Subject: Seat vibration table

We build test rigs to order, each for a single customer, and expect to sell about ten of these a year. The customers are seat and car makers who hunt squeaks and rattles. They need a quiet vibration table that shakes a complete car seat in heave and roll while microphones listen.

Seat and fixture weigh up to 315 kg. We need at least 20 mm of heave peak to peak and 1 degree of roll each way, from 2 to 200 Hz. The table should get 10.4 kN RMS in all, with random crests of 32 kN. Labs run eight hours a day at up to half that force, with background noise under 40 dB(A) at 1 m. Above half force, cooling air may come from outside the room.

If power fails at a table speed of 1.5 m/s with the full payload, no metal may strike metal. The table must be held still for loading, and must not start while held. Emergency stops to ISO 13850 must be in reach at front and rear.

There is 2.7 x 2.7 m of concrete floor, which takes M16 anchors, and the limit is 2,500 kg without the seat. The table's face should be at least 1,300 x 550 mm, and no higher than 950 mm. Fixtures use M10 threads on a 150 mm grid. The usual seat has four M10 feet, 444 mm apart across and 500 mm along. Power supply and controls stand in a cabinet outside the room, which also supplies oil-free air at 2 bar.

Some customers will add sideways shaking later, so please leave the machine ready for it.

The build cost should stay under 85,000 euros without the cabinet. We have a general machine and welding shop, and the usual suppliers of castings, mouldings, grinding, sheet work, coatings, windings and electronics.

## Design

**What the seat asks of the drives**

Two drive points under the table, 1,020 mm apart, give heave when they move together and roll when they move in opposition. Each must supply half the force: 5.2 kN RMS and 16 kN in a crest. One degree of roll needs 510 x tan 1° = 8.9 mm at each point, so the 10 mm of heave sets the stroke. I allow 11 mm each way, which gives 1.2 degrees of roll.

The reaction has to go somewhere. A free block held to 0.1 g against 32 kN would weigh about 33 t, against a limit of 2.5 t. The machine is therefore anchored to the floor.

**A quiet drive that fits under the seat**

Hydraulic cylinders bring valve noise and oil, and a crank drive can't follow a random signal. Moving-coil exciters can, and nothing in them needs to touch.

An exciter directly under each end would need the full 16 kN. Even at the body length chosen here, 648 mm, the link of 297 mm and the table above it (183 mm) would put the face at 1,128 mm. Levers that run out to exciters beyond the table's ends would, at the length chosen here, put the exciters 2 x (510 + 1,132) = 3,284 mm apart, also too much.

So the exciters stand behind the table and work through 2 : 1 levers, with arms of 780 and 390 mm. Each then needs 2,610 N RMS, 8,010 N peak and 22 mm each way. The price is inertia: an armature of about 18 kg counts as 72 kg at the table.

The lever's tail slopes down by 18 degrees and the exciter leans back to stay square to it. With a level tail its top would be at 360 + 760 = 1,120 mm; now it is at about 870 mm.

**The coil in its gap**

The coil has 122 turns in two layers and should give about 50 N/A. That means 52 A RMS and 160 A in crests, or 6.5 A/mm² in wire of 3.2 mm. It is 204 mm long against magnets of 160 mm, so the same length of wire stays in the field over the whole stroke. The gap is 2 mm on each side of the wound former. A copper sleeve on the pole cancels the coil's own field.

The former is glass-epoxy, because a metal one would be a shorted turn. Slotted spring-steel spiders, 0.8 mm thick, guide the armature at both ends. They work in pairs, bonded to a rubber core that damps their rings.

At half force, coil and sleeve should make about 0.42 kW, which the steel body should shed without a fan; the coil's temperature is still to be worked out. Full force makes about 1.7 kW and needs a blower outside the room.

**Pivots that neither roll nor slide**

A ball bearing that rocks by 1.6 degrees wears its track and then rattles. Each lever turns instead on two cross-spring pivots, with leaves 2 mm thick, 56 wide and 40 free.

- Bending: 200,000 x 2 x 0.028 / (2 x 40) = 140 MPa.
- Crest force: (16,020 + 8,010 x cos 18°) / 2 = 11.8 kN on each upright leaf, or 106 MPa. With bending that is 246 MPa, at clamped edges without liners, so fretting fatigue must be worked out before release.
- Grip: two M12 press each leaf end with 120 kN, so friction holds about 18 kN.

Laminated rubber bearings in the lever's eyes have no play. They are rated at 20 kN against 16 kN at the nose. The lever is 40 mm aluminium plate and rises to 260 mm above its pivot behind the table, since its stiffness helps to set the first resonance of the drive.

**Holding the table straight**

Linear guides would rattle. At each corner a level leaf and an upright leaf are joined by a knee, at 45 degrees to the table. Each pair is stiff along its fold only; the four together hold both horizontal directions and yaw. Phenolic liners stand 1 mm past the main clamping edges, so that no metal frets where the leaves bend most.

A drive blade, 160 x 1.5 mm, joins each lever to the table. It bends for roll, and across its width it holds the table level fore and aft.

**A table that doesn't buzz**

The table is an egg crate of slotted aluminium plates, 165 mm deep with its cover sheet. Magnesium would save a third of about 80 kg, but the whole moving mass is some 620 kg with the payload. That 4% isn't worth its price. A casting would need a pattern that ten tables a year hardly repay.

The ribs' tabs pass through the bottom skin and are welded from outside. Between the tabs the ribs stand 2 mm clear, so no long edges lie together dry. Drive pads 28 mm thick are welded directly to the ribs.

**Weight, stops and locks**

The payload weighs 3,090 N. Carried by the coils, that would take 773 N of each exciter's 2,610 N all the time. Four air springs carry it instead, and 773 N on a 120 mm neck is only 0.7 bar. The table and what is bolted to it add about 0.3 bar, still below the 2 bar supplied.

At 1.5 m/s the moving mass carries ½ x 620 x 1.5² = 700 J, or 350 J a side. Foam buffers meet each armature after 24 mm. Beside each drive link, rubber rings meet the table itself after 17 mm, so its swing doesn't all pass through the lever. Together with the springs they should take about 360 J a side.

Four screw pins lock the table, each entering its lug by 12 mm. A switch at each pin blocks the drives unless the pin is backed out.

**Making ten a year**

Frames are cut plate and sawn section, welded; faces that set an axis are milled after welding. The exciter's yoke is bought tube, ground after welding and stress relief. Its covers are spun over a mandrel, which needs no press tool. Flexures are cut from hard strip and their edges are polished or tumbled. Springs, buffers, magnets, encoders, valves and connectors are bought.

**Wires and air**

One cable of 3 x 16 mm² feeds each exciter. Inside, two silicone leads of 6 mm² share each pole's 52 A and follow the stroke in a loop. Leads from the right-hand side cross in a floor duct to a junction box at the rear left. One levelling valve feeds the two springs of each side.

**Assembly and service**

Floor plates come first, then posts, cranks, levers, exciter stands and bench-built exciters. Pedestals and stop beams follow, then the table, its guides and the wiring. Slots in each stinger leaf set its coil to mid-stroke with the table locked. Terminals are wired from outside, and rest legs carry the table when its links and end stops are off.

**Check against the brief**

The model that follows still lacks one change called for below, to the buffer rings; it can't be released until that is in.

- Payload of 315 kg: springs and guides are sized for it; endurance to be tested.
- Heave and roll: met, 22 mm peak to peak and 1.2 degrees each way.
- Force: sized for 10.4 kN RMS and 32 kN; to be tested.
- 2 to 200 Hz: to be tested. Armature and table should swing against each other at about 107 Hz with 315 kg, inside the band, so the controller must equalise it. At 200 Hz only 1 / ((200 / 107)² - 1) = 0.4 of the force gets through, so the levers must be stiffened unless a sum over the band shows 10.4 kN. The spiders' rings have a damped mode at 40 to 45 Hz.
- Eight hours at half force, and 40 dB(A): to be tested. No fan runs.
- Power failure at 1.5 m/s: missed; 360 J against 350 J is a thin margin. Rubber and foam vary by more than that, so the rings beside the drive links must be larger, sized for the softest batch; their beams, the shelves, the drive pads and the M16 screw that pulls on each lower ring must then be checked for the higher force, and the stop tested.
- Held for loading: yes, but with 1 mm of play each way at the pins. Unless the buyer, yet to be asked, calls that still, they need tapered tips, and the lugs smaller, tapered holes to match. No start while held: the switches provide for it; to be tested.
- Emergency stops: heights met. ISO 13850 asks for 0.6 to 1.7 m above the floor, so the front buttons sit near the top of their blocks, at 0.615 m, and the rear one on the left exciter stand, at about 0.75 m. On the junction box it would be at only 0.17 m. The rest of ISO 13850 is to be verified.
- Floor space: met, about 2,425 x 2,435 mm with plugs and cables.
- Mass: met, about 2 t estimated.
- Face: met, 1,500 x 635 mm at 840 mm.
- Seat feet and air: met. Floor anchors: M16, but their fatigue under 23.6 kN of crest pull at each lever's posts must be worked out. The M10 grid is there once the 3 mm cover sheet is off, but lacks its four outermost corners, outside the 550 mm width asked for.
- Sideways shaking: prepared for; bell cranks are mounted and idle; their links and arms come later. The present guides block that movement, so others must still be designed.
- Cost: not costed; it must be, against the 85,000 euros, before release. Aluminium for the table, cut and welded plate, bought tube and spun covers serve it.

The table's welds also run close to what aluminium endures at full force: a range of 10 MPa at the throats against 12. Crests of three times the RMS exceed that, so their life must be worked out and the fillets enlarged if it falls short. They need inspection as well.

design.py (build123d, millimetres) builds the pieces and their assembly, and ends with product, the parts list, where each made piece names the folder of its shop programs. Its other words: bodies: what moves as one, the first standing still; joins: how the copies of a body hold; joints: a tree, each at 0 in the pose drawn; stops: copies that meet at the end of a range; loops: pins that close a linkage; springs: their two ends; cables: drawn only; order: each copy with the way it comes from, and how far; show: about six seconds of the product at work; stands: false if it is held, hung or bolted down; mounted: what a wall, door or bench holds; carries: the load of its use; yearly: how many are made in a year; spec: the ratings, loads, sizes and flows of such a product; drives: what moves each axis; tools: tool points with their payload. Part 1 of 5:

FILE: design.py
"""Seat vibration test platform: two moving-coil exciters drive a honeycomb table in heave and roll through 2 : 1 levers on flexures."""

import math
from collections import defaultdict
from contextlib import contextmanager
from functools import cache

from build123d import *


# ---- Threads and fasteners
PITCH = {3: 0.5, 4: 0.7, 5: 0.8, 6: 1, 8: 1.25, 10: 1.5, 12: 1.75, 16: 2, 20: 2.5}
CORE = {3: 2.5, 4: 3.3, 5: 4.2, 6: 5, 8: 6.8, 10: 8.5, 12: 10.2, 16: 14, 20: 17.5}  # tap drills
CLEAR = {3: 3.4, 4: 4.5, 5: 5.5, 6: 6.6, 8: 9, 10: 11, 12: 13.5, 16: 17.5}
CAP_HEAD = {3: (5.5, 2.5), 4: (7, 3), 5: (8.5, 4), 6: (10, 5), 8: (13, 6), 10: (16, 8), 12: (18, 10), 16: (24, 14)}  # ISO 4762 head and key
HEXAGON = {6: (10, 5.2), 10: (16, 8.4), 12: (18, 10.8), 16: (24, 14.8)}  # ISO 4032 flats and height
BOLT_HEAD = {10: 6.4, 12: 7.5, 16: 10}  # ISO 4017 and DIN 609
WASHER = {12: (24, 13, 2.5), 16: (30, 17, 3)}  # ISO 7089
THICK_WASHER, TOOTHED = (40, 17, 6), (11, 6.4, 0.7)  # DIN 7349 M16, DIN 6797 M6
PIN_D, PIN_SLIP, FOOT_PIN_L, PIVOT_PIN_L = 10, 10.02, 35, 80  # dowels that keep both halves of a pivot on one axis
PIN_SLOT, PIN_SLOT_DEEP, PIN_VENT = 2, 22, 9  # the second dowel of a pair stands in a slot, so much longer than wide along their line
DRILL_POINT = 0.3  # of the diameter, 118 degrees
FINE_PITCH = 1.5  # glands, sockets and inserts
LEAD_IN = 1
PORT_D, PORT_PITCH, PORT_CORE = 9.73, 0.907, 8.8  # G1/8 air port

# ---- Floor
PLATE_T = 20
FLOOR_OUTLINE = [(670, -720), (1000, -720), (1000, -400), (1175, -400), (1175, 400), (1000, 400), (1000, 640), (100, 640), (100, 265), (510, 265), (510, -370), (670, -370)]
FLOOR_ANCHORS = [(974, -688), (698, -684), (696, -340), (538, -340), (538, -97), (538, 97), (818, -75), (996, -368), (1149, -372), (1149, 372), (970, 600), (600, 585), (410, 585), (410, 305), (130, 590), (130, 300)]
ANCHOR_HOLE, ANCHOR_WASHER, ANCHOR_WASHER_T, ANCHOR_PROUD = 18, 50, 3, 28
SHIM, SHIM_AT = (124, 130, 2), (606, -437)
REAR_PLATE, REAR_PLATE_Y, REAR_ANCHORS = (280, 240), 1570, (220, 180)

# ---- Pedestals and posts; the rear corners repeat the front ones
TUBE_W, TUBE_D, TUBE_WALL, TUBE_R = 120, 100, 6, 10
FOOT, FOOT_BOLTS = (204, 190), (172, 150)
FOOT_TOP = 2 * PLATE_T
END_COLUMN, MID_COLUMN = (838, -545), (675, -200)
WIDE_FOOT_MORE = 124  # the braced column's foot reaches so much further out
BRACE_T, BRACE_TOP, BRACE_BASE, BRACE_Y = 10, 50, 150, -235
SHELF_Z, SHELF_T = 430, 30
SHELF_TOP = SHELF_Z + SHELF_T
SHELF_OUTLINE = [(735, -615), (945, -615), (945, -320), (850, -90), (700, -68), (590, -68), (590, -492)]
POST_LOW, POST_FLANGE_T, POST_FLANGE_LIP, POST_HIGH = 192, 12, 4, 168
SHELF_BOLTS, SHELF_SHIM_T = [(-35, -32), (35, -32)], 3  # the shim is picked to fill the gap, so that the shelf doesn't pull on the post
BLOCK_AT, BLOCK_W, BLOCK_H = (838, -510), 180, 175
BLOCK_PLATE, BLOCK_BOLTS = (200, 196, 15), (150, 124)
BLOCK_TOP = SHELF_TOP + BLOCK_PLATE[2] + BLOCK_H
BLOCK_SIDE_HOLES = [(-72, 135), (25, 28)]  # for the coupled-mode arms
STATION, STATION_X, STATION_Z, STATION_BOLTS, STATION_FOOT_T = (50, 42, 40), 65, 615, 54, 4  # a stop button behind each front block, and one on the left exciter stand; ISO 13850 asks for 600 or more above the floor

# ---- Table
TABLE_L, TABLE_W, TABLE_Z, TABLE_TOP = 1500, 635, 675, 840
MAT_T, TOP_T, BOTTOM_T, WALL_T, RIB_T, CORNER_T = 3, 15, 8, 10, 5, 25
CORE_Z = TABLE_Z + BOTTOM_T
SKIN_Z = TABLE_TOP - MAT_T - TOP_T
CORE_H = SKIN_Z - CORE_Z
HOLE_PITCH, TOP_HOLE, SIDE_HOLE, SIDE_HOLE_Z, RIB_HOLE = 145, 88, 108, 758, 96
GRID, GRID_X, GRID_Y = 150, 9, 5  # payload face: M10 inserts on a 150 mm grid, under the mat
INSERT_D, INSERT_L, INSERT_ROOM = 16, 14, (24, 12)  # the ribs are notched for tap and screw
WALL_L = 974
CORNER_L = (TABLE_L - WALL_L) / 2
SPINE_T, RIB_PLAY, RIB_GAP = 10, 0.2, 2  # the middle rib takes the drive; between their tabs the ribs stand clear of the bottom skin
TAB_L, TAB_PROUD, TAB_SHOULDER, TAB_PLAY = 70, 6, 5, 1  # the tabs stand out under the bottom skin, and are fillet welded all round
DRIVE_PAD, DRIVE_PAD_X = (300, 120, 28), 580  # let into the bottom skin, and welded to the ribs themselves
SENSOR_Y, SENSOR_Z = 278, 806

# ---- Corner brackets, rest legs and lock pins
BRACKET_X, BRACKET_Z, BRACKET_T, BRACKET_BACK = 620, 720, 50, 175
BRACKET_BOLT, BRACKET_GRIP, INNER_BOLT = (635, 734), 130, (682, 756)  # x and z; the inner one goes in from within the table
BRACKET_POCKET, BRACKET_POCKET_AT = (30, 24, 20, 6), (639, 735)  # width, height, depth and corner; it holds the long bolt's mouth
LUG_T, LUG_BOLT = 20, (642, 700)
LUG_OUTLINE = [(652, 590), (700, 590), (715, BRACKET_Z), (625, BRACKET_Z), (625, 670), (652, 662)]
GUSSET_T, GUSSET_OUT, GUSSET_TIP = 20, -108, 14
LEG_W, LEG_SHANK, LEG_D, LEG_Y, LEG_Z, LEG_TOP, LEG_HEAD = 32, 26, 60, -460, 486, 768, 74
LEG_BOLTS, LEG_BOLT_Z, LEG_PAD_T = 28, 755, 6
LOCK_POST, LOCK_X, LOCK_Z = (20, 40, 175), 634, 612
LOCK_PIN_L, LOCK_THREAD, LOCK_HOLE, RELIEF_D, RELIEF_W = 45, 12, 14, 7.7, 3
DRAG_D, DRAG_L = 6, 16  # the set screw that keeps a lock pin where it is put
KNOB_D, KNOB_H, KNOB_THREAD, KNOB_STUD = 40, 37, 10, 16
FLAG_D, FLAG_T, FLAG_GAP = 44, 5, 1  # a disc behind each table pin's knob stands over a switch only while the pin is backed out
SWITCH_D, SWITCH_L, SWITCH_PITCH, SWITCH_NUT = 8, 45, 1, (13, 4)  # IEC 60947-5-2 M8 x 1 barrel
SWITCH_TAB, SWITCH_TAB_Z, SWITCH_HOLE = (35, 24, 5), 562, 8.5
SWITCH_OUT = LOCK_PIN_L - LOCK_POST[0] - FLAG_T / 2  # from the post's face

# ---- Folded leaf guides; u runs outward from the middle of the pedestal block, at 45 degrees
GUIDE_ANGLE, GUIDE_W, GUIDE_SPAN, GUIDE_Z = 45, 150, 100, 740  # the span from knee to bracket
GUIDE_T, GUIDE_FREE = 2.5, 190  # the level leaf runs on into the bracket
GUIDE_WAIST, GUIDE_WAIST_R, GUIDE_NECK, GUIDE_NECK_R = 100, 200, 84, 8  # it tapers, to bend evenly: its width at the bracket's edge and at the knee
ROOT_W, ROOT_PITCH, ROOT_CORNER, ROOT_SUNK = 28, 32, 23, 14  # the root's corners are cut off to clear the table's wall
ROOT_RELIEF, ROOT_PLAY, REBATE_R = 9, 1, 10.5
LINER_T, LINER_LIP = 0.5, 1  # liners stand out past the jaws' edges, so that no metal frets on a leaf where it bends most
BAR_W, BAR_T, BAR_PITCH = 25, 15, 41
UPRIGHT_T, LOW_HINGE, TOP_HINGE, HINGE_RELIEF = 0.6, 24, 40, 5  # the upright leaf bends below and above its middle bars
MID_W, MID_T, KNEE_GRIP = 18, 10, 20
BASE_W, BASE_H, BASE_L, BASE_BOLTS = 35, 30, 160, 2 * BAR_PITCH
BASE_TOP = BLOCK_TOP + BASE_H
UPRIGHT_U, MID_Z = BAR_W + LINER_T, BASE_TOP + LOW_HINGE
KNEE_Z, GRIP_Z = GUIDE_Z + GUIDE_T, MID_Z + MID_W + TOP_HINGE
KNEE_TOP = GRIP_Z + KNEE_GRIP
CHEEK_T, CHEEK_Z = 10, MID_Z + MID_W + HINGE_RELIEF
ROOT_T = BRACKET_Z + BRACKET_T - KNEE_Z - LINER_T
PAD_T, GUIDE_PAD_T, PAD_GAP, PAD_HOLE, PAD_HOLE_AT = 15, 25, 3, 8, (-32, 62)

# ---- Air springs
AIR_AT, AIR_D, AIR_H, AIR_STUD = (680, -200), 170, 100, 16
AIR_PLATE, AIR_PLATE_T, AIR_NECK, AIR_WALL, AIR_TOP_T = 140, 10, 120, 3, 22
AIR_BASE, AIR_BASE_H, AIR_BOLTS, AIR_PORT_Z, AIR_WAY = 145, 40, 120, 12, 6
AIR_STUD_L, O_RING, O_RING_SEAT = 20, (18, 2.5), 2  # squeezed by a fifth
AIR_Z = SHELF_TOP + AIR_BASE_H
AIR_SPACER_D, AIR_SPACER_H = 110, TABLE_Z - AIR_Z - AIR_H

# ---- Levers, cranks and their crossed-leaf pivots
DRIVE_X, PIVOT_Z, LOAD_ARM, RATIO, TILT = 510, 360, 390, 2, 18
STROKE, TRAVEL, CRUSH, SPARE = 22, 24, 20, 4  # of an exciter, each way: at work, to its buffers, into them, and left before anything hard meets
TAIL_Y = LOAD_ARM + RATIO * LOAD_ARM * math.cos(math.radians(TILT))
TAIL_Z = PIVOT_Z - RATIO * LOAD_ARM * math.sin(math.radians(TILT))
LEVER_T, LEVER_END, LEVER_TIP, LEVER_BELLY = 40, 50, 38, 115
LEVER_NECK = [(-35, 42, 40), (-200, 125, 200)]  # corners of its back, with their radii: from the tail pin, square to the exciter
LEVER_BACK = [(480, 260, 100), (375, 260, 100), (50, 50, 40)]  # and from the nose pin; it rises behind the table
LEVER_HOLES = [(245, 40, 90), (580, 25, 160), (765, -65, 130), (905, -135, 80)]
NOSE_PLATE, NOSE_SLOT, NOSE_BOLTS = (44, 76, 12), (14, 34), 58
EYE_D, EYE_PRESS, EYE_BALL, EYE_SLEEVE, EYE_RING_L, EYE_L = 60, 0.09, 46, 26, 34, 46
EYE_SHOULDER, EYE_DEEP, FORK_LEAD = 55, (LEVER_T + EYE_RING_L) / 2, 4
FIT_D, FIT_L, FIT_THREAD, FORK_GAP = 17, 110, 27, EYE_L + 0.1  # DIN 609 M16 fit bolts in reamed holes
PIVOT_FLANGE_T, PIVOT_FLANGE, PIVOT_BOLT_R, PIVOT_BOLT_STEP, PIVOT_BOLT_GRIP = 30, 120, 46, 55, 17
PIVOT_L, PIVOT_GAP, PIVOT_BAR, WELD_LAND = 134, 3, 60, 13
PIVOT_T, PIVOT_W, PIVOT_FREE, PIVOT_GRIP, PIVOT_PITCH = 2, 56, 40, 32, 30
PIVOT_MID = (PIVOT_FREE + PIVOT_GRIP) / 2
PIVOT_IN = LEVER_T / 2 + PIVOT_FLANGE_T  # the flange's face, from the lever's middle
PIVOT_OUT = PIVOT_IN + PIVOT_L
POST_Y = LOAD_ARM + 40
INNER_POST, OUTER_POST = [(DRIVE_X + s * (PIVOT_OUT + TUBE_W / 2), POST_Y) for s in (-1, 1)]
CRANK_X, CRANK_Z = 1068, 190
CRANK_OUTLINE = [(472, 140), (537, 140), (547, 131), (1040, 62), (1148, 110), (1148, 240), (1068, 685), (1066, 740), (1024, 740), (1024, 675), (985, 265), (547, 201), (537, 192), (472, 192)]
CRANK_FILLETS = {1: 12, 6: 50, 9: 50, 10: 50, 12: 12}  # corner and radius
CRANK_TIP_HOLES, CRANK_TOP_HOLES = (490, 520), (700, 725)
PARK_AT, PARK_Z = (720, 40), PLATE_T + LOCK_Z - SHELF_TOP  # the pin that the idle crank rests on
CHAIR_X, CHAIR_W, CHAIR_H, CHAIR_D, CHAIR_SIDE_T, CHAIR_LIP = CRANK_X, 116, 212, 76, 10, 32  # the crank's brackets
CHAIR_WINDOW, CHAIR_WINDOW_Z = (80, 22), 189
CHAIR_FOOT, CHAIR_FOOT_Y, CHAIR_BOLTS = (172, 172), -236, (140, 132)

# ---- Drive links and stingers
FORK_W = 86
LINK_H, LINK_D, LINK_R, LINK_SLOT = 145, 100, 35, 58
ANGLE_W, ANGLE_T, ANGLE_BOLT, ANGLE_BOLT_PITCH, ANGLE_SCREW, ANGLE_SCREW_PITCH = 60, 10, 42, 40, 30, 60
BLADE_W, BLADE_T = 160, 1.5
BLADE_Z, BLADE_TOP = PIVOT_Z + LINK_H, CORE_Z + RIB_GAP - DRIVE_PAD[2]
STINGER_R, STINGER_SLOT, STINGER_H, STINGER_SET = 30, 52, 70, 4  # slots in the leaf set its length by so much each way

# ---- End stops: beside each drive link a beam bridges the two shelves, with a buffer ring above and below it
END_X, END_GAP, END_RING = 640, 17, (100, 46, 25)
BEAM, BEAM_LEG_T, BEAM_BOLT_PITCH = (100, 196, 30), 30, 56
BEAM_Z, BEAM_LEG_Y = BLADE_TOP - END_GAP - END_RING[2] - BEAM[2], (BEAM[1] - BEAM_LEG_T) / 2
END_SLEEVE, END_DISC_T = (30, 18, BEAM[2] + 2 * (END_RING[2] + END_GAP)), 20

# ---- Exciters; heights run along the axis from the lever's tail pin
YOKE_D, PIPE_WALL, YOKE_BORE, YOKE_S, YOKE_L = 406.4, 37, 333.2, 240, 360  # 16 inch tube, bought rough bored
YOKE_WALL = (YOKE_D - YOKE_BORE) / 2
BOLT_R, BOLTS = 185, 8
BACK_S, BACK_D, BACK_T, BACK_RIDGE, BACK_HOLE = YOKE_S + YOKE_L, 405.6, 50, 4, 60
BACK_TOP, YOKE_PLAY, POLE_PLAY = BACK_S + BACK_T, 0.2, 0.1
POLE_D, POLE_BORE, POLE_L, POLE_BOLT_R, POLE_BOLTS, POLE_BOLT_SUNK = 260.6, 62, 245, 103, 6, 13
SLEEVE_D, SLEEVE_BORE, SLEEVE_L = 267, POLE_D + 0.3, POLE_L - BACK_RIDGE - 1
MAGNET_BORE, MAGNET_S, MAGNET_L, MAGNETS, MAGNET_ARC, GLUE_LINE = 293, 360, 160, 8, 44.8, 0.1
MAGNET_PIN_S, MAGNET_PIN_L, MAGNET_PIN_PROUD = MAGNET_S - 3, 40, 8  # each magnet stands on a dowel
COIL_WIRE, COIL_LAYERS, LAYER_T, COIL_PITCH = 3.2, 2, 3.4, 3.29  # the pitch is the wire over its enamel
COIL_BORE, COIL_L, COIL_S = 275, MAGNET_L + 2 * STROKE, MAGNET_S - STROKE
COIL_D, BAND_T = COIL_BORE + 2 * COIL_LAYERS * LAYER_T, 0.2
WEB_T, WEB_WINDOW, WEB_WINDOW_R, WEB_WINDOWS = 20, 66, 90, 6
STOP_D, STOP_BORE, STOP_T, STOP_SEAT = 112, 62, 40, 120
STOP_SUNK, TOP_STOP_SUNK = STOP_T - CRUSH - SPARE, 30  # in the pole's foot, and in the back plate
WEB_TOP = BACK_S - POLE_L + STOP_SUNK - STOP_T - TRAVEL
WEB_S = WEB_TOP - WEB_T
FORMER_BORE, FORMER_D, SKIRT_D, FORMER_CHEEKS = 271, COIL_D + 2 * BAND_T, 277, (8, 4)
TAIL_HOLE, TAIL_R, TAIL_ANGLES = 4.1, 141.3, (0, 3)  # the coil's two ends pass the lower cheek
PROTECTOR, PROTECTOR_ANGLE, PROTECTOR_S = (13.5, 5.4, 2.4), 6, COIL_S + COIL_L / 2  # it lies flat on the inner layer, where the coil is hottest
PROTECTOR_SLOT_W, PROTECTOR_SLOT_S = PROTECTOR[1] + 2 * GLUE_LINE, (COIL_S - 16, PROTECTOR_S + PROTECTOR[0] / 2)  # through the former's wall, for the protector and its lead
CLIP_ANGLE, CLIP_UP, CLIP_BORE, CLIP_T, CLIP_W, CLIP_RISE = 30, 6, 13, 1.5, 12, 12
LOOP_R, LOOP_SAG, LOOP_SPREAD, LEAD_HOLES_R = 153, 28, 1.5, 6  # the leads' loop, how it fans out from the clip, and the circle of the gland's six holes
SPIDER_T, SPIDER_SLOT, SPIDER_GAP = 0.8, 12, 2  # two spiders at each end, on shims
SPIDER_ROWS = [(159, 106), (136, 106), (114, 105), (93, 103), (73, 100), (54, 96)]  # radius and degrees of each row's three slots
PACK_T = 2 * SPIDER_T + SPIDER_GAP
PACK_S = YOKE_S - PACK_T
SHAFT_D, PILOT_D, PILOT_PLAY, PILOT_L, TOP_PILOT_L = 50, 24, 0.03, WEB_TOP - PACK_S + 4, 6
SPIDER_CORE_D, SPIDER_CORE_BORE = 2 * SPIDER_ROWS[0][0] - SPIDER_SLOT, SHAFT_D + 1  # rubber fills their gap from the hub shim to the outer row of slots
SHAFT_FLATS, NOSE_FLATS = (41, 20), (50, 16)  # for ISO 691 spanners: across, and long
STUD_D, STUD_L, STUD_THREAD, STUD_CHAMFER = 20, PILOT_L + 34, 29, 1.5
COLLAR_T, BOSS_H, HUB_CAP_T, HUB_PILOT_L = 16, 4, 7, 9  # the collar touches the spider under the hub cap only
SHAFT_TOP = BACK_TOP - TOP_STOP_SUNK + STOP_T + TRAVEL
SPACER_D, SPACER_T, RING_T = 400, SHAFT_TOP + COLLAR_T - BACK_TOP, 10
DOWEL_D, DOWEL_SLIP, DOWEL_ANGLE, LOWER_DOWEL, UPPER_DOWEL = 6, 6.1, 11, (20, 10), (80, 17)  # length, and how deep it is pressed in
HUB_PIN, HUB_PIN_HOLE = (18.5, 0), 12  # dowels here keep web, spiders and nose from turning on each other
NOSE_D, NOSE_S, NOSE_BORE, NOSE_THREAD = 60, STINGER_H + PIVOT_GRIP + PIVOT_FREE, (24.5, 11), 41
NOSE_L, SHELL_T = PACK_S - NOSE_S, 2
BOOT_FOLDS, BOOT_WALL, BOOT_FLANGE, BOOT_BOLT_R = [(60, 8), (60, 11), (74, 21), (57, 32), (70, 43), (50, 54), (62, 65), (41, 76), (48, 84), (29.8, 90), (29.8, 102)], 2.5, (160, 8), 72
RING_S = PACK_S - RING_T
CAP_S, CAP_H, CAP_R, CAP_SCREWS, CAP_SCREW_S, CAP_HOLE = 610, 150, 14, 12, 622, 6.5
CAP_CROWN, CAP_FLAT = 32, 30  # the top rises to its middle, where the hub comes up
CAP_BORE = BACK_D + 1.2
BOWL_S, BOWL_HOLE, BOWL_FLAT, BOWL_KNEE, BOWL_RIM = 112, 120, 85, (158, 38), 168
TRUNNION_S, TRUNNION_H, TRUNNION_W, TRUNNION_X, TRUNNION_BOLTS, TRUNNION_HOLE = 485, 100, 120, 271, 60, 25
TRUNNION_SHIM = (100, 70, 5)  # its thickness is picked to put the fork over the lever
READER, READER_Y, READER_BOLTS, READER_ROOM, LEAD_GROOVE = (24, 22, 32), 38.5, [(-8, 42), (8, 42)], (108, 34), (6, 38, 157)  # the groove's width and ends
SCALE_L, READER_SUNK = 80, TOP_STOP_SUNK + 5
AIR_TAIL, AIR_TAIL_R, AIR_TAILS, FILTER = (50, 2, 65), 185, [(135, 310), (45, 556)], (80, 90, 20)  # tube; angle and height of inlet and outlet
TERMINAL_SEAT, TERMINAL, TERMINAL_S, TERMINAL_WINDOW, TERMINAL_LID_T = YOKE_D / 2, (70, 300, 50), 430, (46, 264), 6  # on the yoke's back
LEADS_S, POWER_S, EARTH_S, SIGNAL_S, READER_S = 322, 385, 440, 490, 542
TERMINAL_Y = math.sqrt(TERMINAL_SEAT**2 - (TERMINAL[0] / 2) ** 2)
SOCKET_Y = TERMINAL_Y + TERMINAL[2] + TERMINAL_LID_T
STAND_PLATE, STAND_Y, STAND_GAP, STAND_ANCHORS = (720, 670), 1175, (420, 540), (490, 590)
STAND_TUBE, STAND_WALL, STAND_TUBE_R, HEAD_Z, HEAD_TOP = 75, 5, 8, 572, 720
HEAD_OUTLINE = [(1188, HEAD_Z), (1406, HEAD_Z), (1350, HEAD_TOP), (1250, HEAD_TOP)]
FRONT_LEG, REAR_LEG, EYE_Y = (1238, -32), (1362, 9), 1300  # y at the head, and lean

# ---- Seat and its fixture
ADAPTER_X, ADAPTER_Y, ADAPTER_L, ADAPTER_W, ADAPTER_TOP_W, ADAPTER_H, ADAPTER_LIP = 222, 15, 570, 150, 112, 35, 20
SEAT_BOLTS, SEAT_FOOT_T, SEAT_OFFSET = (-235, 265), 5, -10
SEAT_Z, RAIL_Z, RAIL_H, CUSHION_Z = TABLE_TOP + ADAPTER_H, 985, 55, 1135
STUD_AT = (2.5 * HOLE_PITCH, 1.5 * HOLE_PITCH)
STRAP, HEEL, HEEL_X, BACKING, CLAMP_STUD_L = (160, 44, 20), (46, 44), 68, (40, 120, 20), 120
POST_PITCH, HEADREST_Y = 140, 410

# ---- Duct, and the junction box behind the left pedestals
DUCT_X, DUCT_L, DUCT_Y, DUCT_W, DUCT_H, DUCT_T = -820, 1480, 720, 140, 32, 2
BOX_AT, BOX_W, BOX_L, BOX_H, BOX_T, BOX_R, LID_T = (-1090, 850), 160, 460, 130, 5, 8, 2
BOX_SCREWS, TRAY_EARTH, LID_EARTH = [(0, -215), (0, 215)], (0, 45), (-40, 0)
PILLAR, PILLAR_AT = 15, (116, 430)
POWER_GLAND_H = 40  # the power cables' M32 x 1.5 glands stand so far off the wall
BOX_OUTLETS = [(-130, 35, 32), (130, 35, 32), *[(y, 88, 12) for y in range(-135, 166, 30)]]  # y, z, thread
LOCK_OUTLETS = {"front right": (-80, 58, 12), "rear right": (-55, 58, 12), "rear left": (55, 58, 12), "front left": (80, 58, 12)}
BOX_INLETS = [(-115, 45, 32), (115, 45, 32), (-25, 88, 25), (25, 88, 25), (75, 88, 12), (-75, 88, 25)]
BOARD, BOARD_AT, BOARD_HOLES, STANDOFF_H = (110, 104, 1.6), (0, -55), (100, 94), 10
PLUGS = {"control": (-20, 43), "relay": (24, 43), "exciter A": (36, -41), "exciter B": (12, -41), "valve A": (-12, -41), "valve B": (-36, -41),
         "lock front right": (-25, -22), "lock rear right": (0, -22), "lock front left": (20, -22), "lock rear left": (40, -22)}  # on the board
PLUG_H, PLUG_SEAT = 9, 8  # of the board's plugs; of a drive plug above its socket's foot
VALVE, VALVE_FOOT_T, VALVE_Y, VALVE_BOLTS, VALVE_PORT, STOP_BUTTON_L = (70, 26, 44), 8, (25, 51), 54, 13, 47
RELAY, RELAY_Y, RELAY_BOLTS = (100, 45, 75), 175, 112
TUBE_PORT = 6.2  # push-in port for 6 mm tube

UP = (Align.CENTER, Align.CENTER, Align.MIN)
DOWN = (Align.CENTER, Align.CENTER, Align.MAX)
SIDES = (-1, 1)
CORNERS = [(sx, sy) for sy in SIDES for sx in SIDES]
X, Y, Z = Vector(1, 0, 0), Vector(0, 1, 0), Vector(0, 0, 1)


# ================================================================ features
def aim(point, way):
    """A place at point whose z points along way."""
    return Location(Plane(origin=point, z_dir=way))


def four(pitch, centre=(0, 0)):
    return [(centre[0] + sx * pitch[0] / 2, centre[1] + sy * pitch[1] / 2) for sx, sy in CORNERS]


def row(pitch, count):
    return [(k - (count - 1) / 2) * pitch for k in range(count)]


def around(radius, count, start=0):
    return [(radius * math.cos(a), radius * math.sin(a)) for a in (math.radians(start + k * 360 / count) for k in range(count))]


def holes(d, points):
    """Round holes in the open sketch."""
    with Locations(*points):
        Circle(d / 2, mode=Mode.SUBTRACT)


def drilled(d, depth, places, point=True):
    """Holes that run down -z of each place, with the drill's point or a flat floor."""
    with Locations(*places):
        Cylinder(d / 2, depth, align=DOWN, mode=Mode.SUBTRACT)
        if point:
            with Locations((0, 0, -depth)):
                Cone(0, d / 2, DRILL_POINT * d, align=DOWN, mode=Mode.SUBTRACT)


def tapped(d, depth, places):
    """Blind threads; the tap drill runs three pitches further."""
    drilled(d, depth, places, point=False)
    drilled(CORE[d], depth + 3 * PITCH[d], places)


def outline(points, radius=0):
    """A polygon in the open sketch, with its corners rounded."""
    with BuildLine() as line:
        if radius:
            FilletPolyline(*points, radius=radius, close=True)
        else:
            Polyline(*points, close=True)
    make_face(line.edges())


def both_sides(edge):
    """A polygon's corners from one half of them, mirrored in x."""
    return [(u, -v) for u, v in edge] + edge[::-1]


def spanner_flats(flats, top):
    """Two flats square to y, down from top, on the open part."""
    across, length = flats
    with Locations(*[(0, s * across, top - length) for s in SIDES]):
        Box(2 * across, across, length, align=UP, mode=Mode.SUBTRACT)


def plate(size, t, bolts=(), d=0, radius=0):
    """A rectangular plate on z = 0 with one pattern of holes."""
    with BuildPart() as part:
        with BuildSketch():
            RectangleRounded(*size, radius) if radius else Rectangle(*size)
            if bolts:
                holes(d, bolts)
        extrude(amount=t)
    return part.part


def ring(outer, bore, t, bolts=(), d=0):
    with BuildPart() as part:
        with BuildSketch():
            Circle(outer / 2)
            holes(bore, [(0, 0)])
            if bolts:
                holes(d, bolts)
        extrude(amount=t)
    return part.part


def column_tube(length):
    with BuildPart() as tube:
        with BuildSketch():
            RectangleRounded(TUBE_W, TUBE_D, TUBE_R)
            RectangleRounded(TUBE_W - 2 * TUBE_WALL, TUBE_D - 2 * TUBE_WALL, TUBE_R - TUBE_WALL, mode=Mode.SUBTRACT)
        extrude(amount=length)
        drilled(6, 2 * TUBE_WALL, [aim((0, TUBE_D / 2, length / 2), Y)], point=False)  # weld vent
    return tube.part


def guide_xy(u, v):
    """A point of the front right guide, in plan."""
    return tuple(Vector(*BLOCK_AT) + Vector(u, v).rotate(Axis.Z, -GUIDE_ANGLE))[:2]


def exciter_yz(y, s):
    """A point of an exciter's middle plane, seen from the side."""
    return tuple(Vector(TAIL_Y, TAIL_Z) + Vector(y, s).rotate(Axis.Z, -TILT))[:2]


BAR_HOLES = row(BAR_PITCH, 4)
CHEEK_HOLES = row(BAR_PITCH, 3)
ROOT_HOLES = row(ROOT_PITCH, 4)
ROOT_EDGE = [(-ROOT_W / 2, GUIDE_W / 2 - ROOT_CORNER), (ROOT_CORNER - ROOT_W / 2, GUIDE_W / 2)]  # a cut corner, from the line of the root's screws
BLADE_HOLES = row(ANGLE_BOLT_PITCH, 4)
BOLT_CIRCLE = around(BOLT_R, BOLTS, 180 / BOLTS)
DOWELS = around(BOLT_R, 2, DOWEL_ANGLE)  # they centre the spiders, and with them the coil in its gap
VENT_D, VENTS = CLEAR[6], around((SLEEVE_D + YOKE_BORE) / 4, 4, 45)
JACKS = around(BOLT_R, 4, 45)  # M16: for the eyes that carry the pole, and the screws that let it down against the magnets' pull
MAGNET_PINS = [(k + 0.5) * 360 / MAGNETS for k in range(MAGNETS)]
BOOT_BOLTS = around(BOOT_BOLT_R, 4, 45)
TERMINAL_BOLTS = [(x, y) for x in row(58, 2) for y in row(140, 3)]
BOWL_CIRCLE = around(BOLT_R + 4, BOLTS)
TOP_HOLES = [((i - 4.5) * HOLE_PITCH, (j - 1.5) * HOLE_PITCH) for i in range(10) for j in range(4)]
RIBS_X, RIBS_Y = row(GRID, GRID_X), row(GRID, GRID_Y - 2)
CELLS_X, CELLS_Y = row(GRID, GRID_X + 1), row(GRID, GRID_Y - 1)
TABS_X, SPINE_TABS, TABS_Y = CELLS_X[1:-1], CELLS_X[2:-2], [-225, -105, 105, 225]  # none over an air spring or a drive pad
BEAM_BOLTS = four((BEAM_BOLT_PITCH, 2 * BEAM_LEG_Y))
INSERTS = [(x, y) for x in RIBS_X for y in row(GRID, GRID_Y) if abs(x) < WALL_L / 2 or y in RIBS_Y]  # none over the solid corner walls
WIDE_FOOT_BOLTS = four((FOOT_BOLTS[0] + WIDE_FOOT_MORE, FOOT_BOLTS[1]), (WIDE_FOOT_MORE / 2, 0))
ANGLE_SCREWS = four((2 * ANGLE_SCREW + BLADE_T, ANGLE_SCREW_PITCH))
PIVOT_SCREWS = row(PIVOT_PITCH, 2)
PIVOT_LEAVES = [PIVOT_GAP + 1 + PIVOT_W / 2 + k * (PIVOT_W + PIVOT_GAP) for k in (1, 0)]  # from the flange: the upright one, which bears the load next to the post, and the level one
PIVOT_BOLTS = [around(PIVOT_BOLT_R, 1, a - 45)[0] for a in row(PIVOT_BOLT_STEP, 5)]
PIVOT_PINS = [around(PIVOT_BOLT_R, 1, a - 45)[0] for a in row(3 * PIVOT_BOLT_STEP, 2)]
FOOT_PINS, CHAIR_PINS = [[(x, 0) for x in row(bolts[0], 2)] for bolts in (FOOT_BOLTS, CHAIR_BOLTS)]
LEVER_EYES = [(0, 0, LEVER_T), (TAIL_Y, TAIL_Z - PIVOT_Z, LEVER_T)]


# ================================================================ floor, pedestals and posts
def make_floor_plate():
    feet = [END_COLUMN, MID_COLUMN, (MID_COLUMN[0], -MID_COLUMN[1]), INNER_POST, OUTER_POST]
    with BuildPart() as floor:
        with BuildSketch():
            outline(FLOOR_OUTLINE, 3)
            holes(ANCHOR_HOLE, FLOOR_ANCHORS)
            holes(12, [p for foot in feet for p in four(FOOT_BOLTS, foot)])
            holes(12, [(MID_COLUMN[0] + x, MID_COLUMN[1] + y) for x, y in WIDE_FOOT_BOLTS if x > 0])
            holes(12, [p for s in SIDES for p in four(CHAIR_BOLTS, (CHAIR_X, s * CHAIR_FOOT_Y))])
            holes(PIN_D, [(x + u, y) for x, y in (INNER_POST, OUTER_POST) for u, _ in FOOT_PINS])
            holes(PIN_D, [(CHAIR_X + u, s * CHAIR_FOOT_Y) for s in SIDES for u, _ in CHAIR_PINS])
        extrude(amount=PLATE_T)
    return floor.part


def make_shim():
    return plate(SHIM[:2], SHIM[2], radius=2)


def make_rear_plate():
    return plate(REAR_PLATE, PLATE_T, four(REAR_ANCHORS), ANCHOR_HOLE, 3)


def make_column_foot():
    return plate(FOOT, PLATE_T, four(FOOT_BOLTS), CLEAR[12], 3)


def make_wide_foot():
    return plate((FOOT[0] + WIDE_FOOT_MORE, FOOT[1]), PLATE_T, [(x - WIDE_FOOT_MORE / 2, y) for x, y in WIDE_FOOT_BOLTS], CLEAR[12], 3)


def make_column():
    return column_tube(SHELF_Z - FOOT_TOP)


def make_column_brace():
    with BuildPart() as brace:
        with BuildSketch():
            outline([(0, 0), (BRACE_BASE, 0), (BRACE_TOP, SHELF_Z - FOOT_TOP), (0, SHELF_Z - FOOT_TOP)])
        extrude(amount=BRACE_T)
    return brace.part


def dowelled_foot(size, bolts, pins):
    """A reamed hole places it, and a slot along the dowels' line only aims it."""
    with BuildPart() as foot:
        add(plate(size, PLATE_T, four(bolts), CLEAR[12], 3))
        drilled(PIN_SLIP, PLATE_T, [(*pins[0], PLATE_T)], point=False)
        with BuildSketch():
            with Locations(pins[1]):
                SlotCenterToCenter(PIN_SLOT, PIN_SLIP)
        extrude(amount=PLATE_T, mode=Mode.SUBTRACT)
    return foot.part


def make_post_foot():
    return dowelled_foot(FOOT, FOOT_BOLTS, FOOT_PINS)


def make_lower_post():
    return column_tube(POST_LOW)


def make_upper_post():
    """Solid, for the pivot seat's weld"""
    return plate((TUBE_W, TUBE_D), POST_HIGH)


def make_shelf_post():
    height = SHELF_Z - SHELF_SHIM_T - FOOT_TOP - POST_LOW - POST_FLANGE_T
    with BuildPart() as post:
        Box(TUBE_W, TUBE_D, height, align=UP)
        tapped(12, 21, [(x, y, height) for x, y in SHELF_BOLTS])
    return post.part


def make_post_flange():
    return plate((TUBE_W + 2 * POST_FLANGE_LIP, TUBE_D + 2 * POST_FLANGE_LIP), POST_FLANGE_T, radius=TUBE_R)


def make_shelf_shim():
    return plate((TUBE_W, TUBE_D), SHELF_SHIM_T, SHELF_BOLTS, CLEAR[12], 3)


def make_shelf():
    with BuildPart() as shelf:
        with BuildSketch():
            outline(SHELF_OUTLINE, 4)
            holes(CLEAR[12], four(BLOCK_BOLTS, BLOCK_AT))
            holes(CLEAR[12], [(OUTER_POST[0] + x, -OUTER_POST[1] - y) for x, y in SHELF_BOLTS])
            holes(8, four((AIR_BOLTS, AIR_BOLTS), AIR_AT))
            holes(12, [(END_X + x, y) for x, y in BEAM_BOLTS if y < 0])
        extrude(amount=SHELF_T)
    return shelf.part


def make_block_plate():
    return plate(BLOCK_PLATE[:2], BLOCK_PLATE[2], four(BLOCK_BOLTS), CLEAR[12], 3)


def make_pedestal_block():
    with BuildPart() as block:
        Box(BLOCK_W, BLOCK_W, BLOCK_H, align=UP)
        tapped(12, 28, [aim((x, y, 0), -Z) for x, y in four(BLOCK_BOLTS)])
        tapped(10, 18, [(x, y, BLOCK_H) for x, y in around(BASE_BOLTS / 2, 4, GUIDE_ANGLE)])
        tapped(16, 24, [aim((s * BLOCK_W / 2, y, z), s * X) for s in SIDES for y, z in BLOCK_SIDE_HOLES])
        tapped(4, 10, [aim((x, BLOCK_W / 2, STATION_Z - BLOCK_TOP + BLOCK_H + z), Y) for x, z in four((2 * STATION_X, STATION_BOLTS))])
    return block.part


def make_air_spring_base():
    with BuildPart() as base:
        with BuildSketch():
            Rectangle(AIR_BASE, AIR_BASE)
            holes(CLEAR[8], four((AIR_BOLTS, AIR_BOLTS)))
        extrude(amount=AIR_BASE_H)
        tapped(AIR_STUD, AIR_STUD_L + 2, [(0, 0, AIR_BASE_H)])
        drilled(O_RING[0] + 2 * O_RING[1], O_RING_SEAT, [(0, 0, AIR_BASE_H)], point=False)
        port = [aim((AIR_BASE / 2, 0, AIR_PORT_Z), X)]  # G1/8, drilled on to the spring's hollow stud
        drilled(PORT_D, 9, port, point=False)
        drilled(PORT_CORE, AIR_BASE / 2, port)
    return base.part


def make_air_spring_spacer():
    with BuildPart() as spacer:
        Cylinder(AIR_SPACER_D / 2, AIR_SPACER_H, align=UP)
        chamfer(spacer.edges().filter_by(GeomType.CIRCLE), LEAD_IN)
        Hole(CLEAR[12] / 2)
    return spacer.part


def make_lock_post():
    with BuildPart() as post:
        Box(*LOCK_POST, align=UP)
        drilled(LOCK_THREAD, LOCK_POST[0], [aim((LOCK_POST[0] / 2, 0, LOCK_Z - SHELF_TOP), X)], point=False)
        tapped(DRAG_D, DRAG_L - 1, [(0, 0, LOCK_POST[2])])
    return post.part


def make_lock_pin():
    with BuildPart() as pin:
        Cylinder(LOCK_THREAD / 2, LOCK_PIN_L, align=DOWN)
        Cylinder(RELIEF_D / 2, RELIEF_W, align=UP)
        with Locations((0, 0, RELIEF_W)):
            Cylinder(KNOB_THREAD / 2, KNOB_STUD - RELIEF_W, align=UP)  # M10 for a DIN 319 knob
        ends = pin.edges().filter_by(GeomType.CIRCLE).sort_by(Axis.Z)
        chamfer([ends[0], ends[-1]], LEAD_IN)
    return pin.part


def make_lock_flag():
    return ring(FLAG_D, LOCK_THREAD, FLAG_T)


def make_switch_tab():
    """Its -x edge is welded to the lock post."""
    return plate(SWITCH_TAB[:2], SWITCH_TAB[2], [(SWITCH_OUT - SWITCH_TAB[0] / 2, 0)], SWITCH_HOLE)


# ================================================================ end stops
def make_stop_leg():
    return plate((BEAM[0], BEAM_LEG_T), BEAM_Z - SHELF_TOP, [(x, 0) for x in row(BEAM_BOLT_PITCH, 2)], CLEAR[12])


def make_stop_beam():
    with BuildPart() as beam:
        add(plate(BEAM[:2], BEAM[2], BEAM_BOLTS, CLEAR[12]))
        Hole(END_RING[1] / 2)
    return beam.part


def make_stop_sleeve():
    return ring(*END_SLEEVE)


def make_stop_disc():
    return ring(END_RING[0], CLEAR[16], END_DISC_T)


# ================================================================ folded leaf guides
def make_guide_base():
    with BuildPart() as base:
        with BuildSketch():
            with Locations((UPRIGHT_U - BASE_W / 2, 0)):
                Rectangle(BASE_W, BASE_L)
            holes(CLEAR[10], [(0, v) for v in row(BASE_BOLTS, 2)])
        extrude(amount=BASE_H)
        tapped(10, 17, [aim((UPRIGHT_U, v, BASE_H - BAR_W / 2), X) for v in BAR_HOLES])
    return base.part


def make_guide_knee():
    """The level leaf is clamped under it, and the upright leaf to the top of its outer face."""
    height = KNEE_TOP - KNEE_Z
    with BuildPart() as knee:
        Box(BAR_W, GUIDE_W, height, align=(Align.MIN, Align.CENTER, Align.MIN))
        with Locations((BAR_W, 0, 0)):
            Box(2 * HINGE_RELIEF, GUIDE_W, height - KNEE_GRIP, align=UP, mode=Mode.SUBTRACT)
        drilled(CLEAR[10], height, [(MID_W / 2, v, height) for v in BAR_HOLES], point=False)
        tapped(8, 16, [aim((BAR_W, v, height - KNEE_GRIP / 2), X) for v in CHEEK_HOLES])
    return knee.part


def make_knee_cheek():
    """Clamps the upright leaf's top, and covers its upper hinge. Its flush screws are"""
    with BuildPart() as cheek:
        with Locations((KNEE_GRIP / 2, 0, 0)):
            Box(KNEE_TOP - CHEEK_Z, GUIDE_W, CHEEK_T, align=(Align.MAX, Align.CENTER, Align.MIN))
        with Locations((-KNEE_GRIP / 2, 0, 0)):
            Box(TOP_HINGE, GUIDE_W, HINGE_RELIEF, align=(Align.MAX, Align.CENTER, Align.MIN), mode=Mode.SUBTRACT)
        with Locations(*[(0, v, CHEEK_T) for v in CHEEK_HOLES]):
            CounterSinkHole(CLEAR[8] / 2, 18 / 2, counter_sink_angle=90)
    return cheek.part


def make_middle_bar():
    return plate((MID_W, GUIDE_W), MID_T, [(0, v) for v in BAR_HOLES], CLEAR[10])


def make_nut_bar():
    return plate((MID_W, GUIDE_W), MID_T, [(0, v) for v in BAR_HOLES], 10)


def make_leaf_clamp():
    return plate((BAR_W, GUIDE_W), BAR_T, [(0, v) for v in BAR_HOLES], CLEAR[10])

def make_root_clamp():
    """Grips the leaf's root, and covers its free length as far as the bracket's edge."""
    with BuildPart() as clamp:
        with BuildSketch():
            outline(both_sides([*ROOT_EDGE, (ROOT_W / 2 + GUIDE_FREE - GUIDE_SPAN, GUIDE_W / 2)]))
            holes(CLEAR[12], [(0, v) for v in ROOT_HOLES])
        extrude(amount=ROOT_T)
        with Locations((ROOT_W / 2, 0, 0)):
            Box(GUIDE_FREE, GUIDE_W, ROOT_RELIEF, align=(Align.MIN, Align.CENTER, Align.MIN), mode=Mode.SUBTRACT)
        drilled(20, ROOT_SUNK, [(0, v, ROOT_T) for v in ROOT_HOLES], point=False)
    return clamp.part


def make_root_liner():
    with BuildPart() as liner:
        with BuildSketch():
            outline(both_sides([*ROOT_EDGE, (ROOT_W / 2 + LINER_LIP, GUIDE_W / 2)]))
            holes(CLEAR[12], [(0, v) for v in ROOT_HOLES])
        extrude(amount=LINER_T)
    return liner.part


def make_knee_liner():
    return plate((KNEE_GRIP + LINER_LIP, GUIDE_W), LINER_T, [(LINER_LIP / 2, v) for v in CHEEK_HOLES], CLEAR[8])


def make_bar_liner():
    return plate((MID_W + 2 * LINER_LIP, GUIDE_W), LINER_T, [(0, v) for v in BAR_HOLES], CLEAR[10])


def make_guide_leaf():
    """Its origin is the edge of the knee."""
    root = -GUIDE_FREE - ROOT_W / 2
    edge = [*[(root + u, v) for u, v in ROOT_EDGE], (-GUIDE_FREE, GUIDE_W / 2), (-GUIDE_SPAN, GUIDE_WAIST / 2), (0, GUIDE_NECK / 2), (0, GUIDE_W / 2), (MID_W, GUIDE_W / 2)]
    with BuildPart() as leaf:
        with BuildSketch() as shape:
            outline(both_sides(edge))
            for u, radius in ((-GUIDE_SPAN, GUIDE_WAIST_R), (0, GUIDE_NECK_R)):
                fillet(shape.vertices().sort_by_distance((u, 0, 0))[:2], radius)
            holes(CLEAR[12], [(root, v) for v in ROOT_HOLES])
            holes(CLEAR[10], [(MID_W / 2, v) for v in BAR_HOLES])
        extrude(amount=GUIDE_T)
    return leaf.part


def make_upright_leaf():
    """Its x is the height over the base's top."""
    with BuildPart() as leaf:
        with BuildSketch():
            with Locations((-BAR_W, 0)):
                RectangleRounded(KNEE_TOP - BASE_TOP + BAR_W, GUIDE_W, 2, align=(Align.MIN, Align.CENTER))
            holes(CLEAR[10], [(x, v) for x in (-BAR_W / 2, LOW_HINGE + MID_W / 2) for v in BAR_HOLES])
            holes(CLEAR[8], [(GRIP_Z + KNEE_GRIP / 2 - BASE_TOP, v) for v in CHEEK_HOLES])
        extrude(amount=UPRIGHT_T)
    return leaf.part


def make_guide_pad():
    return plate((GUIDE_SPAN - 2 * PAD_GAP, GUIDE_W), GUIDE_PAD_T, [PAD_HOLE_AT], PAD_HOLE)


def make_upright_pad():
    return plate((LOW_HINGE - 2 * PAD_GAP, GUIDE_W), PAD_T)


# ================================================================ table
def make_top_skin():
    with BuildPart() as skin:
        with BuildSketch():
            Rectangle(TABLE_L, TABLE_W)
            holes(TOP_HOLE, TOP_HOLES)
            holes(INSERT_D, INSERTS)
        extrude(amount=TOP_T)
    return skin.part


def make_face_mat():
    """A hard sheet that guards the top skin; it is taken off for fixtures that bolt to the inserts.
    The seat's clamps hold it, and tape at its edges, which is left off"""
    with BuildPart() as mat:
        with BuildSketch():
            Rectangle(TABLE_L, TABLE_W)
            holes(TOP_HOLE, TOP_HOLES)
        extrude(amount=MAT_T)
    return mat.part


def make_bottom_skin():
    with BuildPart() as skin:
        with BuildSketch():
            Rectangle(TABLE_L, TABLE_W)
            holes(TOP_HOLE, [p for p in TOP_HOLES if abs(p[0]) < 3 * HOLE_PITCH])
            holes(CLEAR[12], [(sx * AIR_AT[0], sy * AIR_AT[1]) for sx, sy in CORNERS])
            with Locations(*[(x, y) for x in TABS_X for y in RIBS_Y if y]):
                Rectangle(TAB_L + TAB_PLAY, RIB_T + TAB_PLAY, mode=Mode.SUBTRACT)
            with Locations(*[(x, 0) for x in SPINE_TABS]):
                Rectangle(TAB_L + TAB_PLAY, SPINE_T + TAB_PLAY, mode=Mode.SUBTRACT)
            with Locations(*[(x, y) for x in RIBS_X for y in TABS_Y]):
                Rectangle(RIB_T + TAB_PLAY, TAB_L + TAB_PLAY, mode=Mode.SUBTRACT)
            with Locations(*[(s * DRIVE_PAD_X, 0) for s in SIDES]):
                Rectangle(DRIVE_PAD[0] + RIB_PLAY, DRIVE_PAD[1] + RIB_PLAY, mode=Mode.SUBTRACT)
        extrude(amount=BOTTOM_T)
    return skin.part


def side_wall(length, count):
    return plate((length, CORE_H), WALL_T, [((k - (count - 1) / 2) * HOLE_PITCH, SIDE_HOLE_Z - CORE_Z - CORE_H / 2) for k in range(count)], SIDE_HOLE)


def make_long_wall():
    return side_wall(WALL_L, 6)


def make_end_wall():
    with BuildPart() as wall:
        add(side_wall(TABLE_W - 2 * CORNER_T, 4))
        drilled(5, WALL_T, [(s * SENSOR_Y, SENSOR_Z - CORE_Z - CORE_H / 2, WALL_T) for s in SIDES], point=False)  # accelerometer studs
    return wall.part


def make_corner_wall():
    own = lambda x, z: (x - (TABLE_L - CORNER_L) / 2, z - CORE_Z - CORE_H / 2)
    with BuildPart() as wall:
        add(plate((CORNER_L, CORE_H), CORNER_T, [own(*BRACKET_BOLT), own(*LUG_BOLT)], 12))
        drilled(CLEAR[12], CORNER_T, [(*own(*INNER_BOLT), CORNER_T)], point=False)
    return wall.part


def rib(length, t, cells, tabs, crossings, inserts, way):
    """An egg-crate rib with a hole in each of the cells, slotted half way from its upper (1) or lower (-1) edge. A crossing: its place, and the other rib's thickness."""
    hanging = (Align.CENTER, Align.MAX)
    with BuildPart() as part:
        with BuildSketch():
            with Locations((0, CORE_H / 2)):
                Rectangle(length, CORE_H - RIB_GAP, align=hanging)
            holes(RIB_HOLE, [(x, 0) for x in cells])
            with Locations(*[(x, RIB_GAP - CORE_H / 2) for x in tabs]):
                Rectangle(TAB_L + 2 * TAB_SHOULDER, RIB_GAP, align=hanging)
                Rectangle(TAB_L, RIB_GAP + BOTTOM_T + TAB_PROUD, align=hanging)
            for x, other in crossings:
                with Locations((x, way * CORE_H / 2)):
                    Rectangle(other + RIB_PLAY, CORE_H + 1, mode=Mode.SUBTRACT)
            with Locations(*[(x, CORE_H / 2) for x in inserts]):
                Rectangle(*INSERT_ROOM, align=hanging, mode=Mode.SUBTRACT)
        extrude(amount=t)
    return part.part


LONG_CROSSINGS, SHORT_CROSSINGS = [(x, RIB_T) for x in RIBS_X], [(y, RIB_T if y else SPINE_T) for y in RIBS_Y]


def make_long_rib():
    return rib(TABLE_L - 2 * WALL_T, RIB_T, CELLS_X, TABS_X, LONG_CROSSINGS, RIBS_X, 1)


def make_spine_rib():
    """Solid over the drive pads and in the cells next to them."""
    with BuildPart() as spine:
        add(rib(TABLE_L - 2 * WALL_T, SPINE_T, CELLS_X[3:-3], SPINE_TABS, LONG_CROSSINGS, RIBS_X, 1))
        with Locations(*[(s * END_X, RIB_GAP - CORE_H / 2) for s in SIDES]):
            Box(*INSERT_ROOM, SPINE_T, align=(Align.CENTER, Align.MIN, Align.MIN), mode=Mode.SUBTRACT)  # for the tap of the end stop's screw
    return spine.part


def make_cross_rib():
    return rib(TABLE_W - 2 * WALL_T, RIB_T, CELLS_Y, TABS_Y, SHORT_CROSSINGS, row(GRID, GRID_Y), -1)


def make_end_rib():
    return rib(TABLE_W - 2 * CORNER_T, RIB_T, CELLS_Y, TABS_Y, SHORT_CROSSINGS, RIBS_Y, -1)


def make_drive_pad():
    with BuildPart() as pad:
        with BuildSketch():
            Rectangle(*DRIVE_PAD[:2])
            holes(10, [(DRIVE_X - DRIVE_PAD_X + x, y) for x, y in ANGLE_SCREWS])
            holes(16, [(END_X - DRIVE_PAD_X, 0)])
        extrude(amount=DRIVE_PAD[2])
    return pad.part


BRACKET_ORIGIN = Vector(BRACKET_X, -TABLE_W / 2, BRACKET_Z)
BRACKET_FRONT = round(guide_xy(-GUIDE_SPAN, -GUIDE_W / 2)[1], 1)
REBATE_SIDE = -GUIDE_W / 2 - REBATE_R
SEAT_U, SEAT_V = -GUIDE_FREE - ROOT_W - ROOT_PLAY, ROOT_CORNER - GUIDE_W / 2 - ROOT_PLAY / 2
REBATES = [  # the room for the leaf to bend, and its seat: the corners of the wall, and the floor below the leaf
    ([(-GUIDE_FREE, GUIDE_W), (-GUIDE_FREE, REBATE_SIDE), (-GUIDE_SPAN / 2, REBATE_SIDE)], ROOT_RELIEF),
    ([(SEAT_U, GUIDE_W), (SEAT_U, SEAT_V), (SEAT_U + SEAT_V - REBATE_SIDE, REBATE_SIDE), (-GUIDE_SPAN / 2, REBATE_SIDE)], LINER_T),
]


def bracket_plan(u, v):
    """A point of the guide, in the right bracket's own plan."""
    x, y = guide_xy(u, v)
    return x - BRACKET_X, y + TABLE_W / 2


def make_right_bracket():
    own = Location(-BRACKET_ORIGIN)
    guide = own * Location((*BLOCK_AT, GUIDE_Z), (0, 0, -GUIDE_ANGLE))
    plan = [(BRACKET_X, -TABLE_W / 2), (BRACKET_X, BRACKET_FRONT), (guide_xy(-GUIDE_SPAN, -GUIDE_W / 2)[0], BRACKET_FRONT), guide_xy(-GUIDE_SPAN, GUIDE_W / 2), (BRACKET_X + BRACKET_BACK, -TABLE_W / 2)]
    depth = -TABLE_W / 2 - BRACKET_FRONT
    with BuildPart() as bracket:
        with BuildSketch():
            outline([(x - BRACKET_X, y + TABLE_W / 2) for x, y in plan])
        extrude(amount=BRACKET_T)
        for wall, below in REBATES:
            with BuildSketch(Plane(guide * Location((0, 0, -below)))):
                outline([*wall, (wall[-1][0], GUIDE_W)], REBATE_R)
            extrude(amount=BRACKET_T, mode=Mode.SUBTRACT)
        drilled(12, GUIDE_Z - BRACKET_Z, [guide * Location((-GUIDE_FREE - ROOT_W / 2, v, 0)) for v in ROOT_HOLES], point=False)
        for d, length in ((CLEAR[12], depth), (20, depth - BRACKET_GRIP)):
            drilled(d, length, [own * aim((BRACKET_BOLT[0], BRACKET_FRONT, BRACKET_BOLT[1]), -Y)], point=False)
        tapped(12, 21, [own * aim((INNER_BOLT[0], -TABLE_W / 2, INNER_BOLT[1]), Y)])
        width, height, deep, corner = BRACKET_POCKET
        with BuildSketch(Plane.XZ.offset(depth)):
            with Locations((BRACKET_POCKET_AT[0] - BRACKET_X, BRACKET_POCKET_AT[1] - BRACKET_Z)):
                RectangleRounded(width, height, corner)
        extrude(amount=-deep, mode=Mode.SUBTRACT)
        tapped(8, 16, [own * aim((BRACKET_X, LEG_Y + s * LEG_BOLTS / 2, LEG_BOLT_Z), -X) for s in SIDES])
    return bracket.part


def make_left_bracket():
    with BuildPart() as bracket:
        add(make_right_bracket())
        mirror(about=Plane.YZ, mode=Mode.REPLACE)
    return bracket.part


def make_bracket_lug():
    with BuildPart() as lug:
        with BuildSketch():
            outline([(x - BRACKET_X, z - BRACKET_Z) for x, z in LUG_OUTLINE])
            holes(CLEAR[12], [(LUG_BOLT[0] - BRACKET_X, LUG_BOLT[1] - BRACKET_Z)])
        extrude(amount=LUG_T)
        drilled(LOCK_HOLE, 16, [aim((LUG_OUTLINE[0][0] - BRACKET_X, LOCK_Z - BRACKET_Z, LUG_T / 2), -X)])  # takes the lock pin
    return lug.part


GUSSET_IN = (BLOCK_AT[1] + TABLE_W / 2 + LUG_T) / math.sin(math.radians(GUIDE_ANGLE)) + GUSSET_T / 2  # its heel touches the lug


def make_bracket_gusset():
    drop = LUG_OUTLINE[0][1] - BRACKET_Z
    with BuildPart() as gusset:
        with BuildSketch():
            outline([(0, 0), (0, drop), (GUSSET_TIP, drop), (GUSSET_OUT - GUSSET_IN, 0)])
        extrude(amount=GUSSET_T)
    return gusset.part


def make_rest_leg():
    length = LEG_TOP - LEG_Z
    with BuildPart() as leg:
        Box(length, LEG_D, LEG_W, align=(Align.MIN, Align.CENTER, Align.MIN))
        with Locations((0, 0, LEG_SHANK)):
            Box(length - LEG_HEAD, LEG_D, LEG_W, align=(Align.MIN, Align.CENTER, Align.MIN), mode=Mode.SUBTRACT)
        drilled(CLEAR[8], LEG_W, [(LEG_BOLT_Z - LEG_Z, s * LEG_BOLTS / 2, LEG_W) for s in SIDES], point=False)
    return leg.part


def make_rest_pad():
    return plate((LEG_SHANK, LEG_D), LEG_PAD_T)


# ================================================================ levers, cranks and pivots
def make_lever():
    """13 kN/mm at the tail pin. With its bearings and pivots, armature and table swing against each other at 124 Hz with the seat, and at 107 Hz with 315 kg."""
    side = lambda y, s: (exciter_yz(y, s)[0], exciter_yz(y, s)[1] - PIVOT_Z)
    corners = [(LOAD_ARM, -LEVER_BELLY, 200), *[(*side(LEVER_END, s * LEVER_TIP), 25) for s in SIDES], *[(*side(y, s), radius) for y, s, radius in LEVER_NECK], *LEVER_BACK]
    with BuildPart() as lever:
        with BuildSketch() as shape:
            outline([(-LEVER_END, LEVER_TIP), (-LEVER_END, -LEVER_TIP), *[corner[:2] for corner in corners]])
            for y, z, radius in corners:
                fillet(shape.vertices().sort_by_distance((y, z, 0))[0], radius)
            holes(12, [(LOAD_ARM + y, z) for y, z in PIVOT_BOLTS])
            holes(PIN_D, [(LOAD_ARM + y, z) for y, z in PIVOT_PINS])
            holes(EYE_SHOULDER, [eye[:2] for eye in LEVER_EYES])
            for y, z, d in LEVER_HOLES:
                holes(d, [(y, z)])
        extrude(amount=LEVER_T)
        with Locations(*LEVER_EYES):
            Cylinder(EYE_D / 2, EYE_DEEP, align=DOWN, mode=Mode.SUBTRACT)  # H7; the bearing is pressed down to the shoulder
            Cone(EYE_D / 2, EYE_D / 2 + LEAD_IN, LEAD_IN, align=DOWN, mode=Mode.SUBTRACT)
        tapped(6, 16, [aim((-LEVER_END, s * NOSE_BOLTS / 2, LEVER_T / 2), -X) for s in SIDES])
    return lever.part


def make_nose_plate():
    """Takes the link to the bell crank in the lateral set-up."""
    with BuildPart() as nose:
        with BuildSketch():
            RectangleRounded(*NOSE_PLATE[:2], 2)
            RectangleRounded(*NOSE_SLOT, 3, mode=Mode.SUBTRACT)
            holes(CLEAR[6], [(0, s * NOSE_BOLTS / 2) for s in SIDES])
        extrude(amount=NOSE_PLATE[2])
    return nose.part


def make_bell_crank():
    with BuildPart() as crank:
        with BuildSketch() as shape:
            outline([(x - CRANK_X, z - CRANK_Z) for x, z in CRANK_OUTLINE])
            for corner, radius in CRANK_FILLETS.items():
                fillet(shape.vertices().sort_by_distance(Vector(CRANK_OUTLINE[corner]) - Vector(CRANK_X, CRANK_Z))[0], radius)
            holes(12, [(-y, z) for y, z in PIVOT_BOLTS])
            holes(PIN_D, [(-y, z) for y, z in PIVOT_PINS])
            holes(LOCK_HOLE, [(PARK_AT[0] - CRANK_X, PARK_Z - (LOCK_HOLE - LOCK_THREAD) / 2 - CRANK_Z)])
        extrude(amount=LEVER_T)
        tapped(10, 16, [aim((x - CRANK_X, CRANK_OUTLINE[-1][1] - CRANK_Z, LEVER_T / 2), Y) for x in CRANK_TIP_HOLES])
        tapped(10, 16, [aim((CRANK_OUTLINE[8][0] - CRANK_X, z - CRANK_Z, LEVER_T / 2), -X) for z in CRANK_TOP_HOLES])
    return crank.part


def make_crank_foot():
    return dowelled_foot(CHAIR_FOOT, CHAIR_BOLTS, CHAIR_PINS)
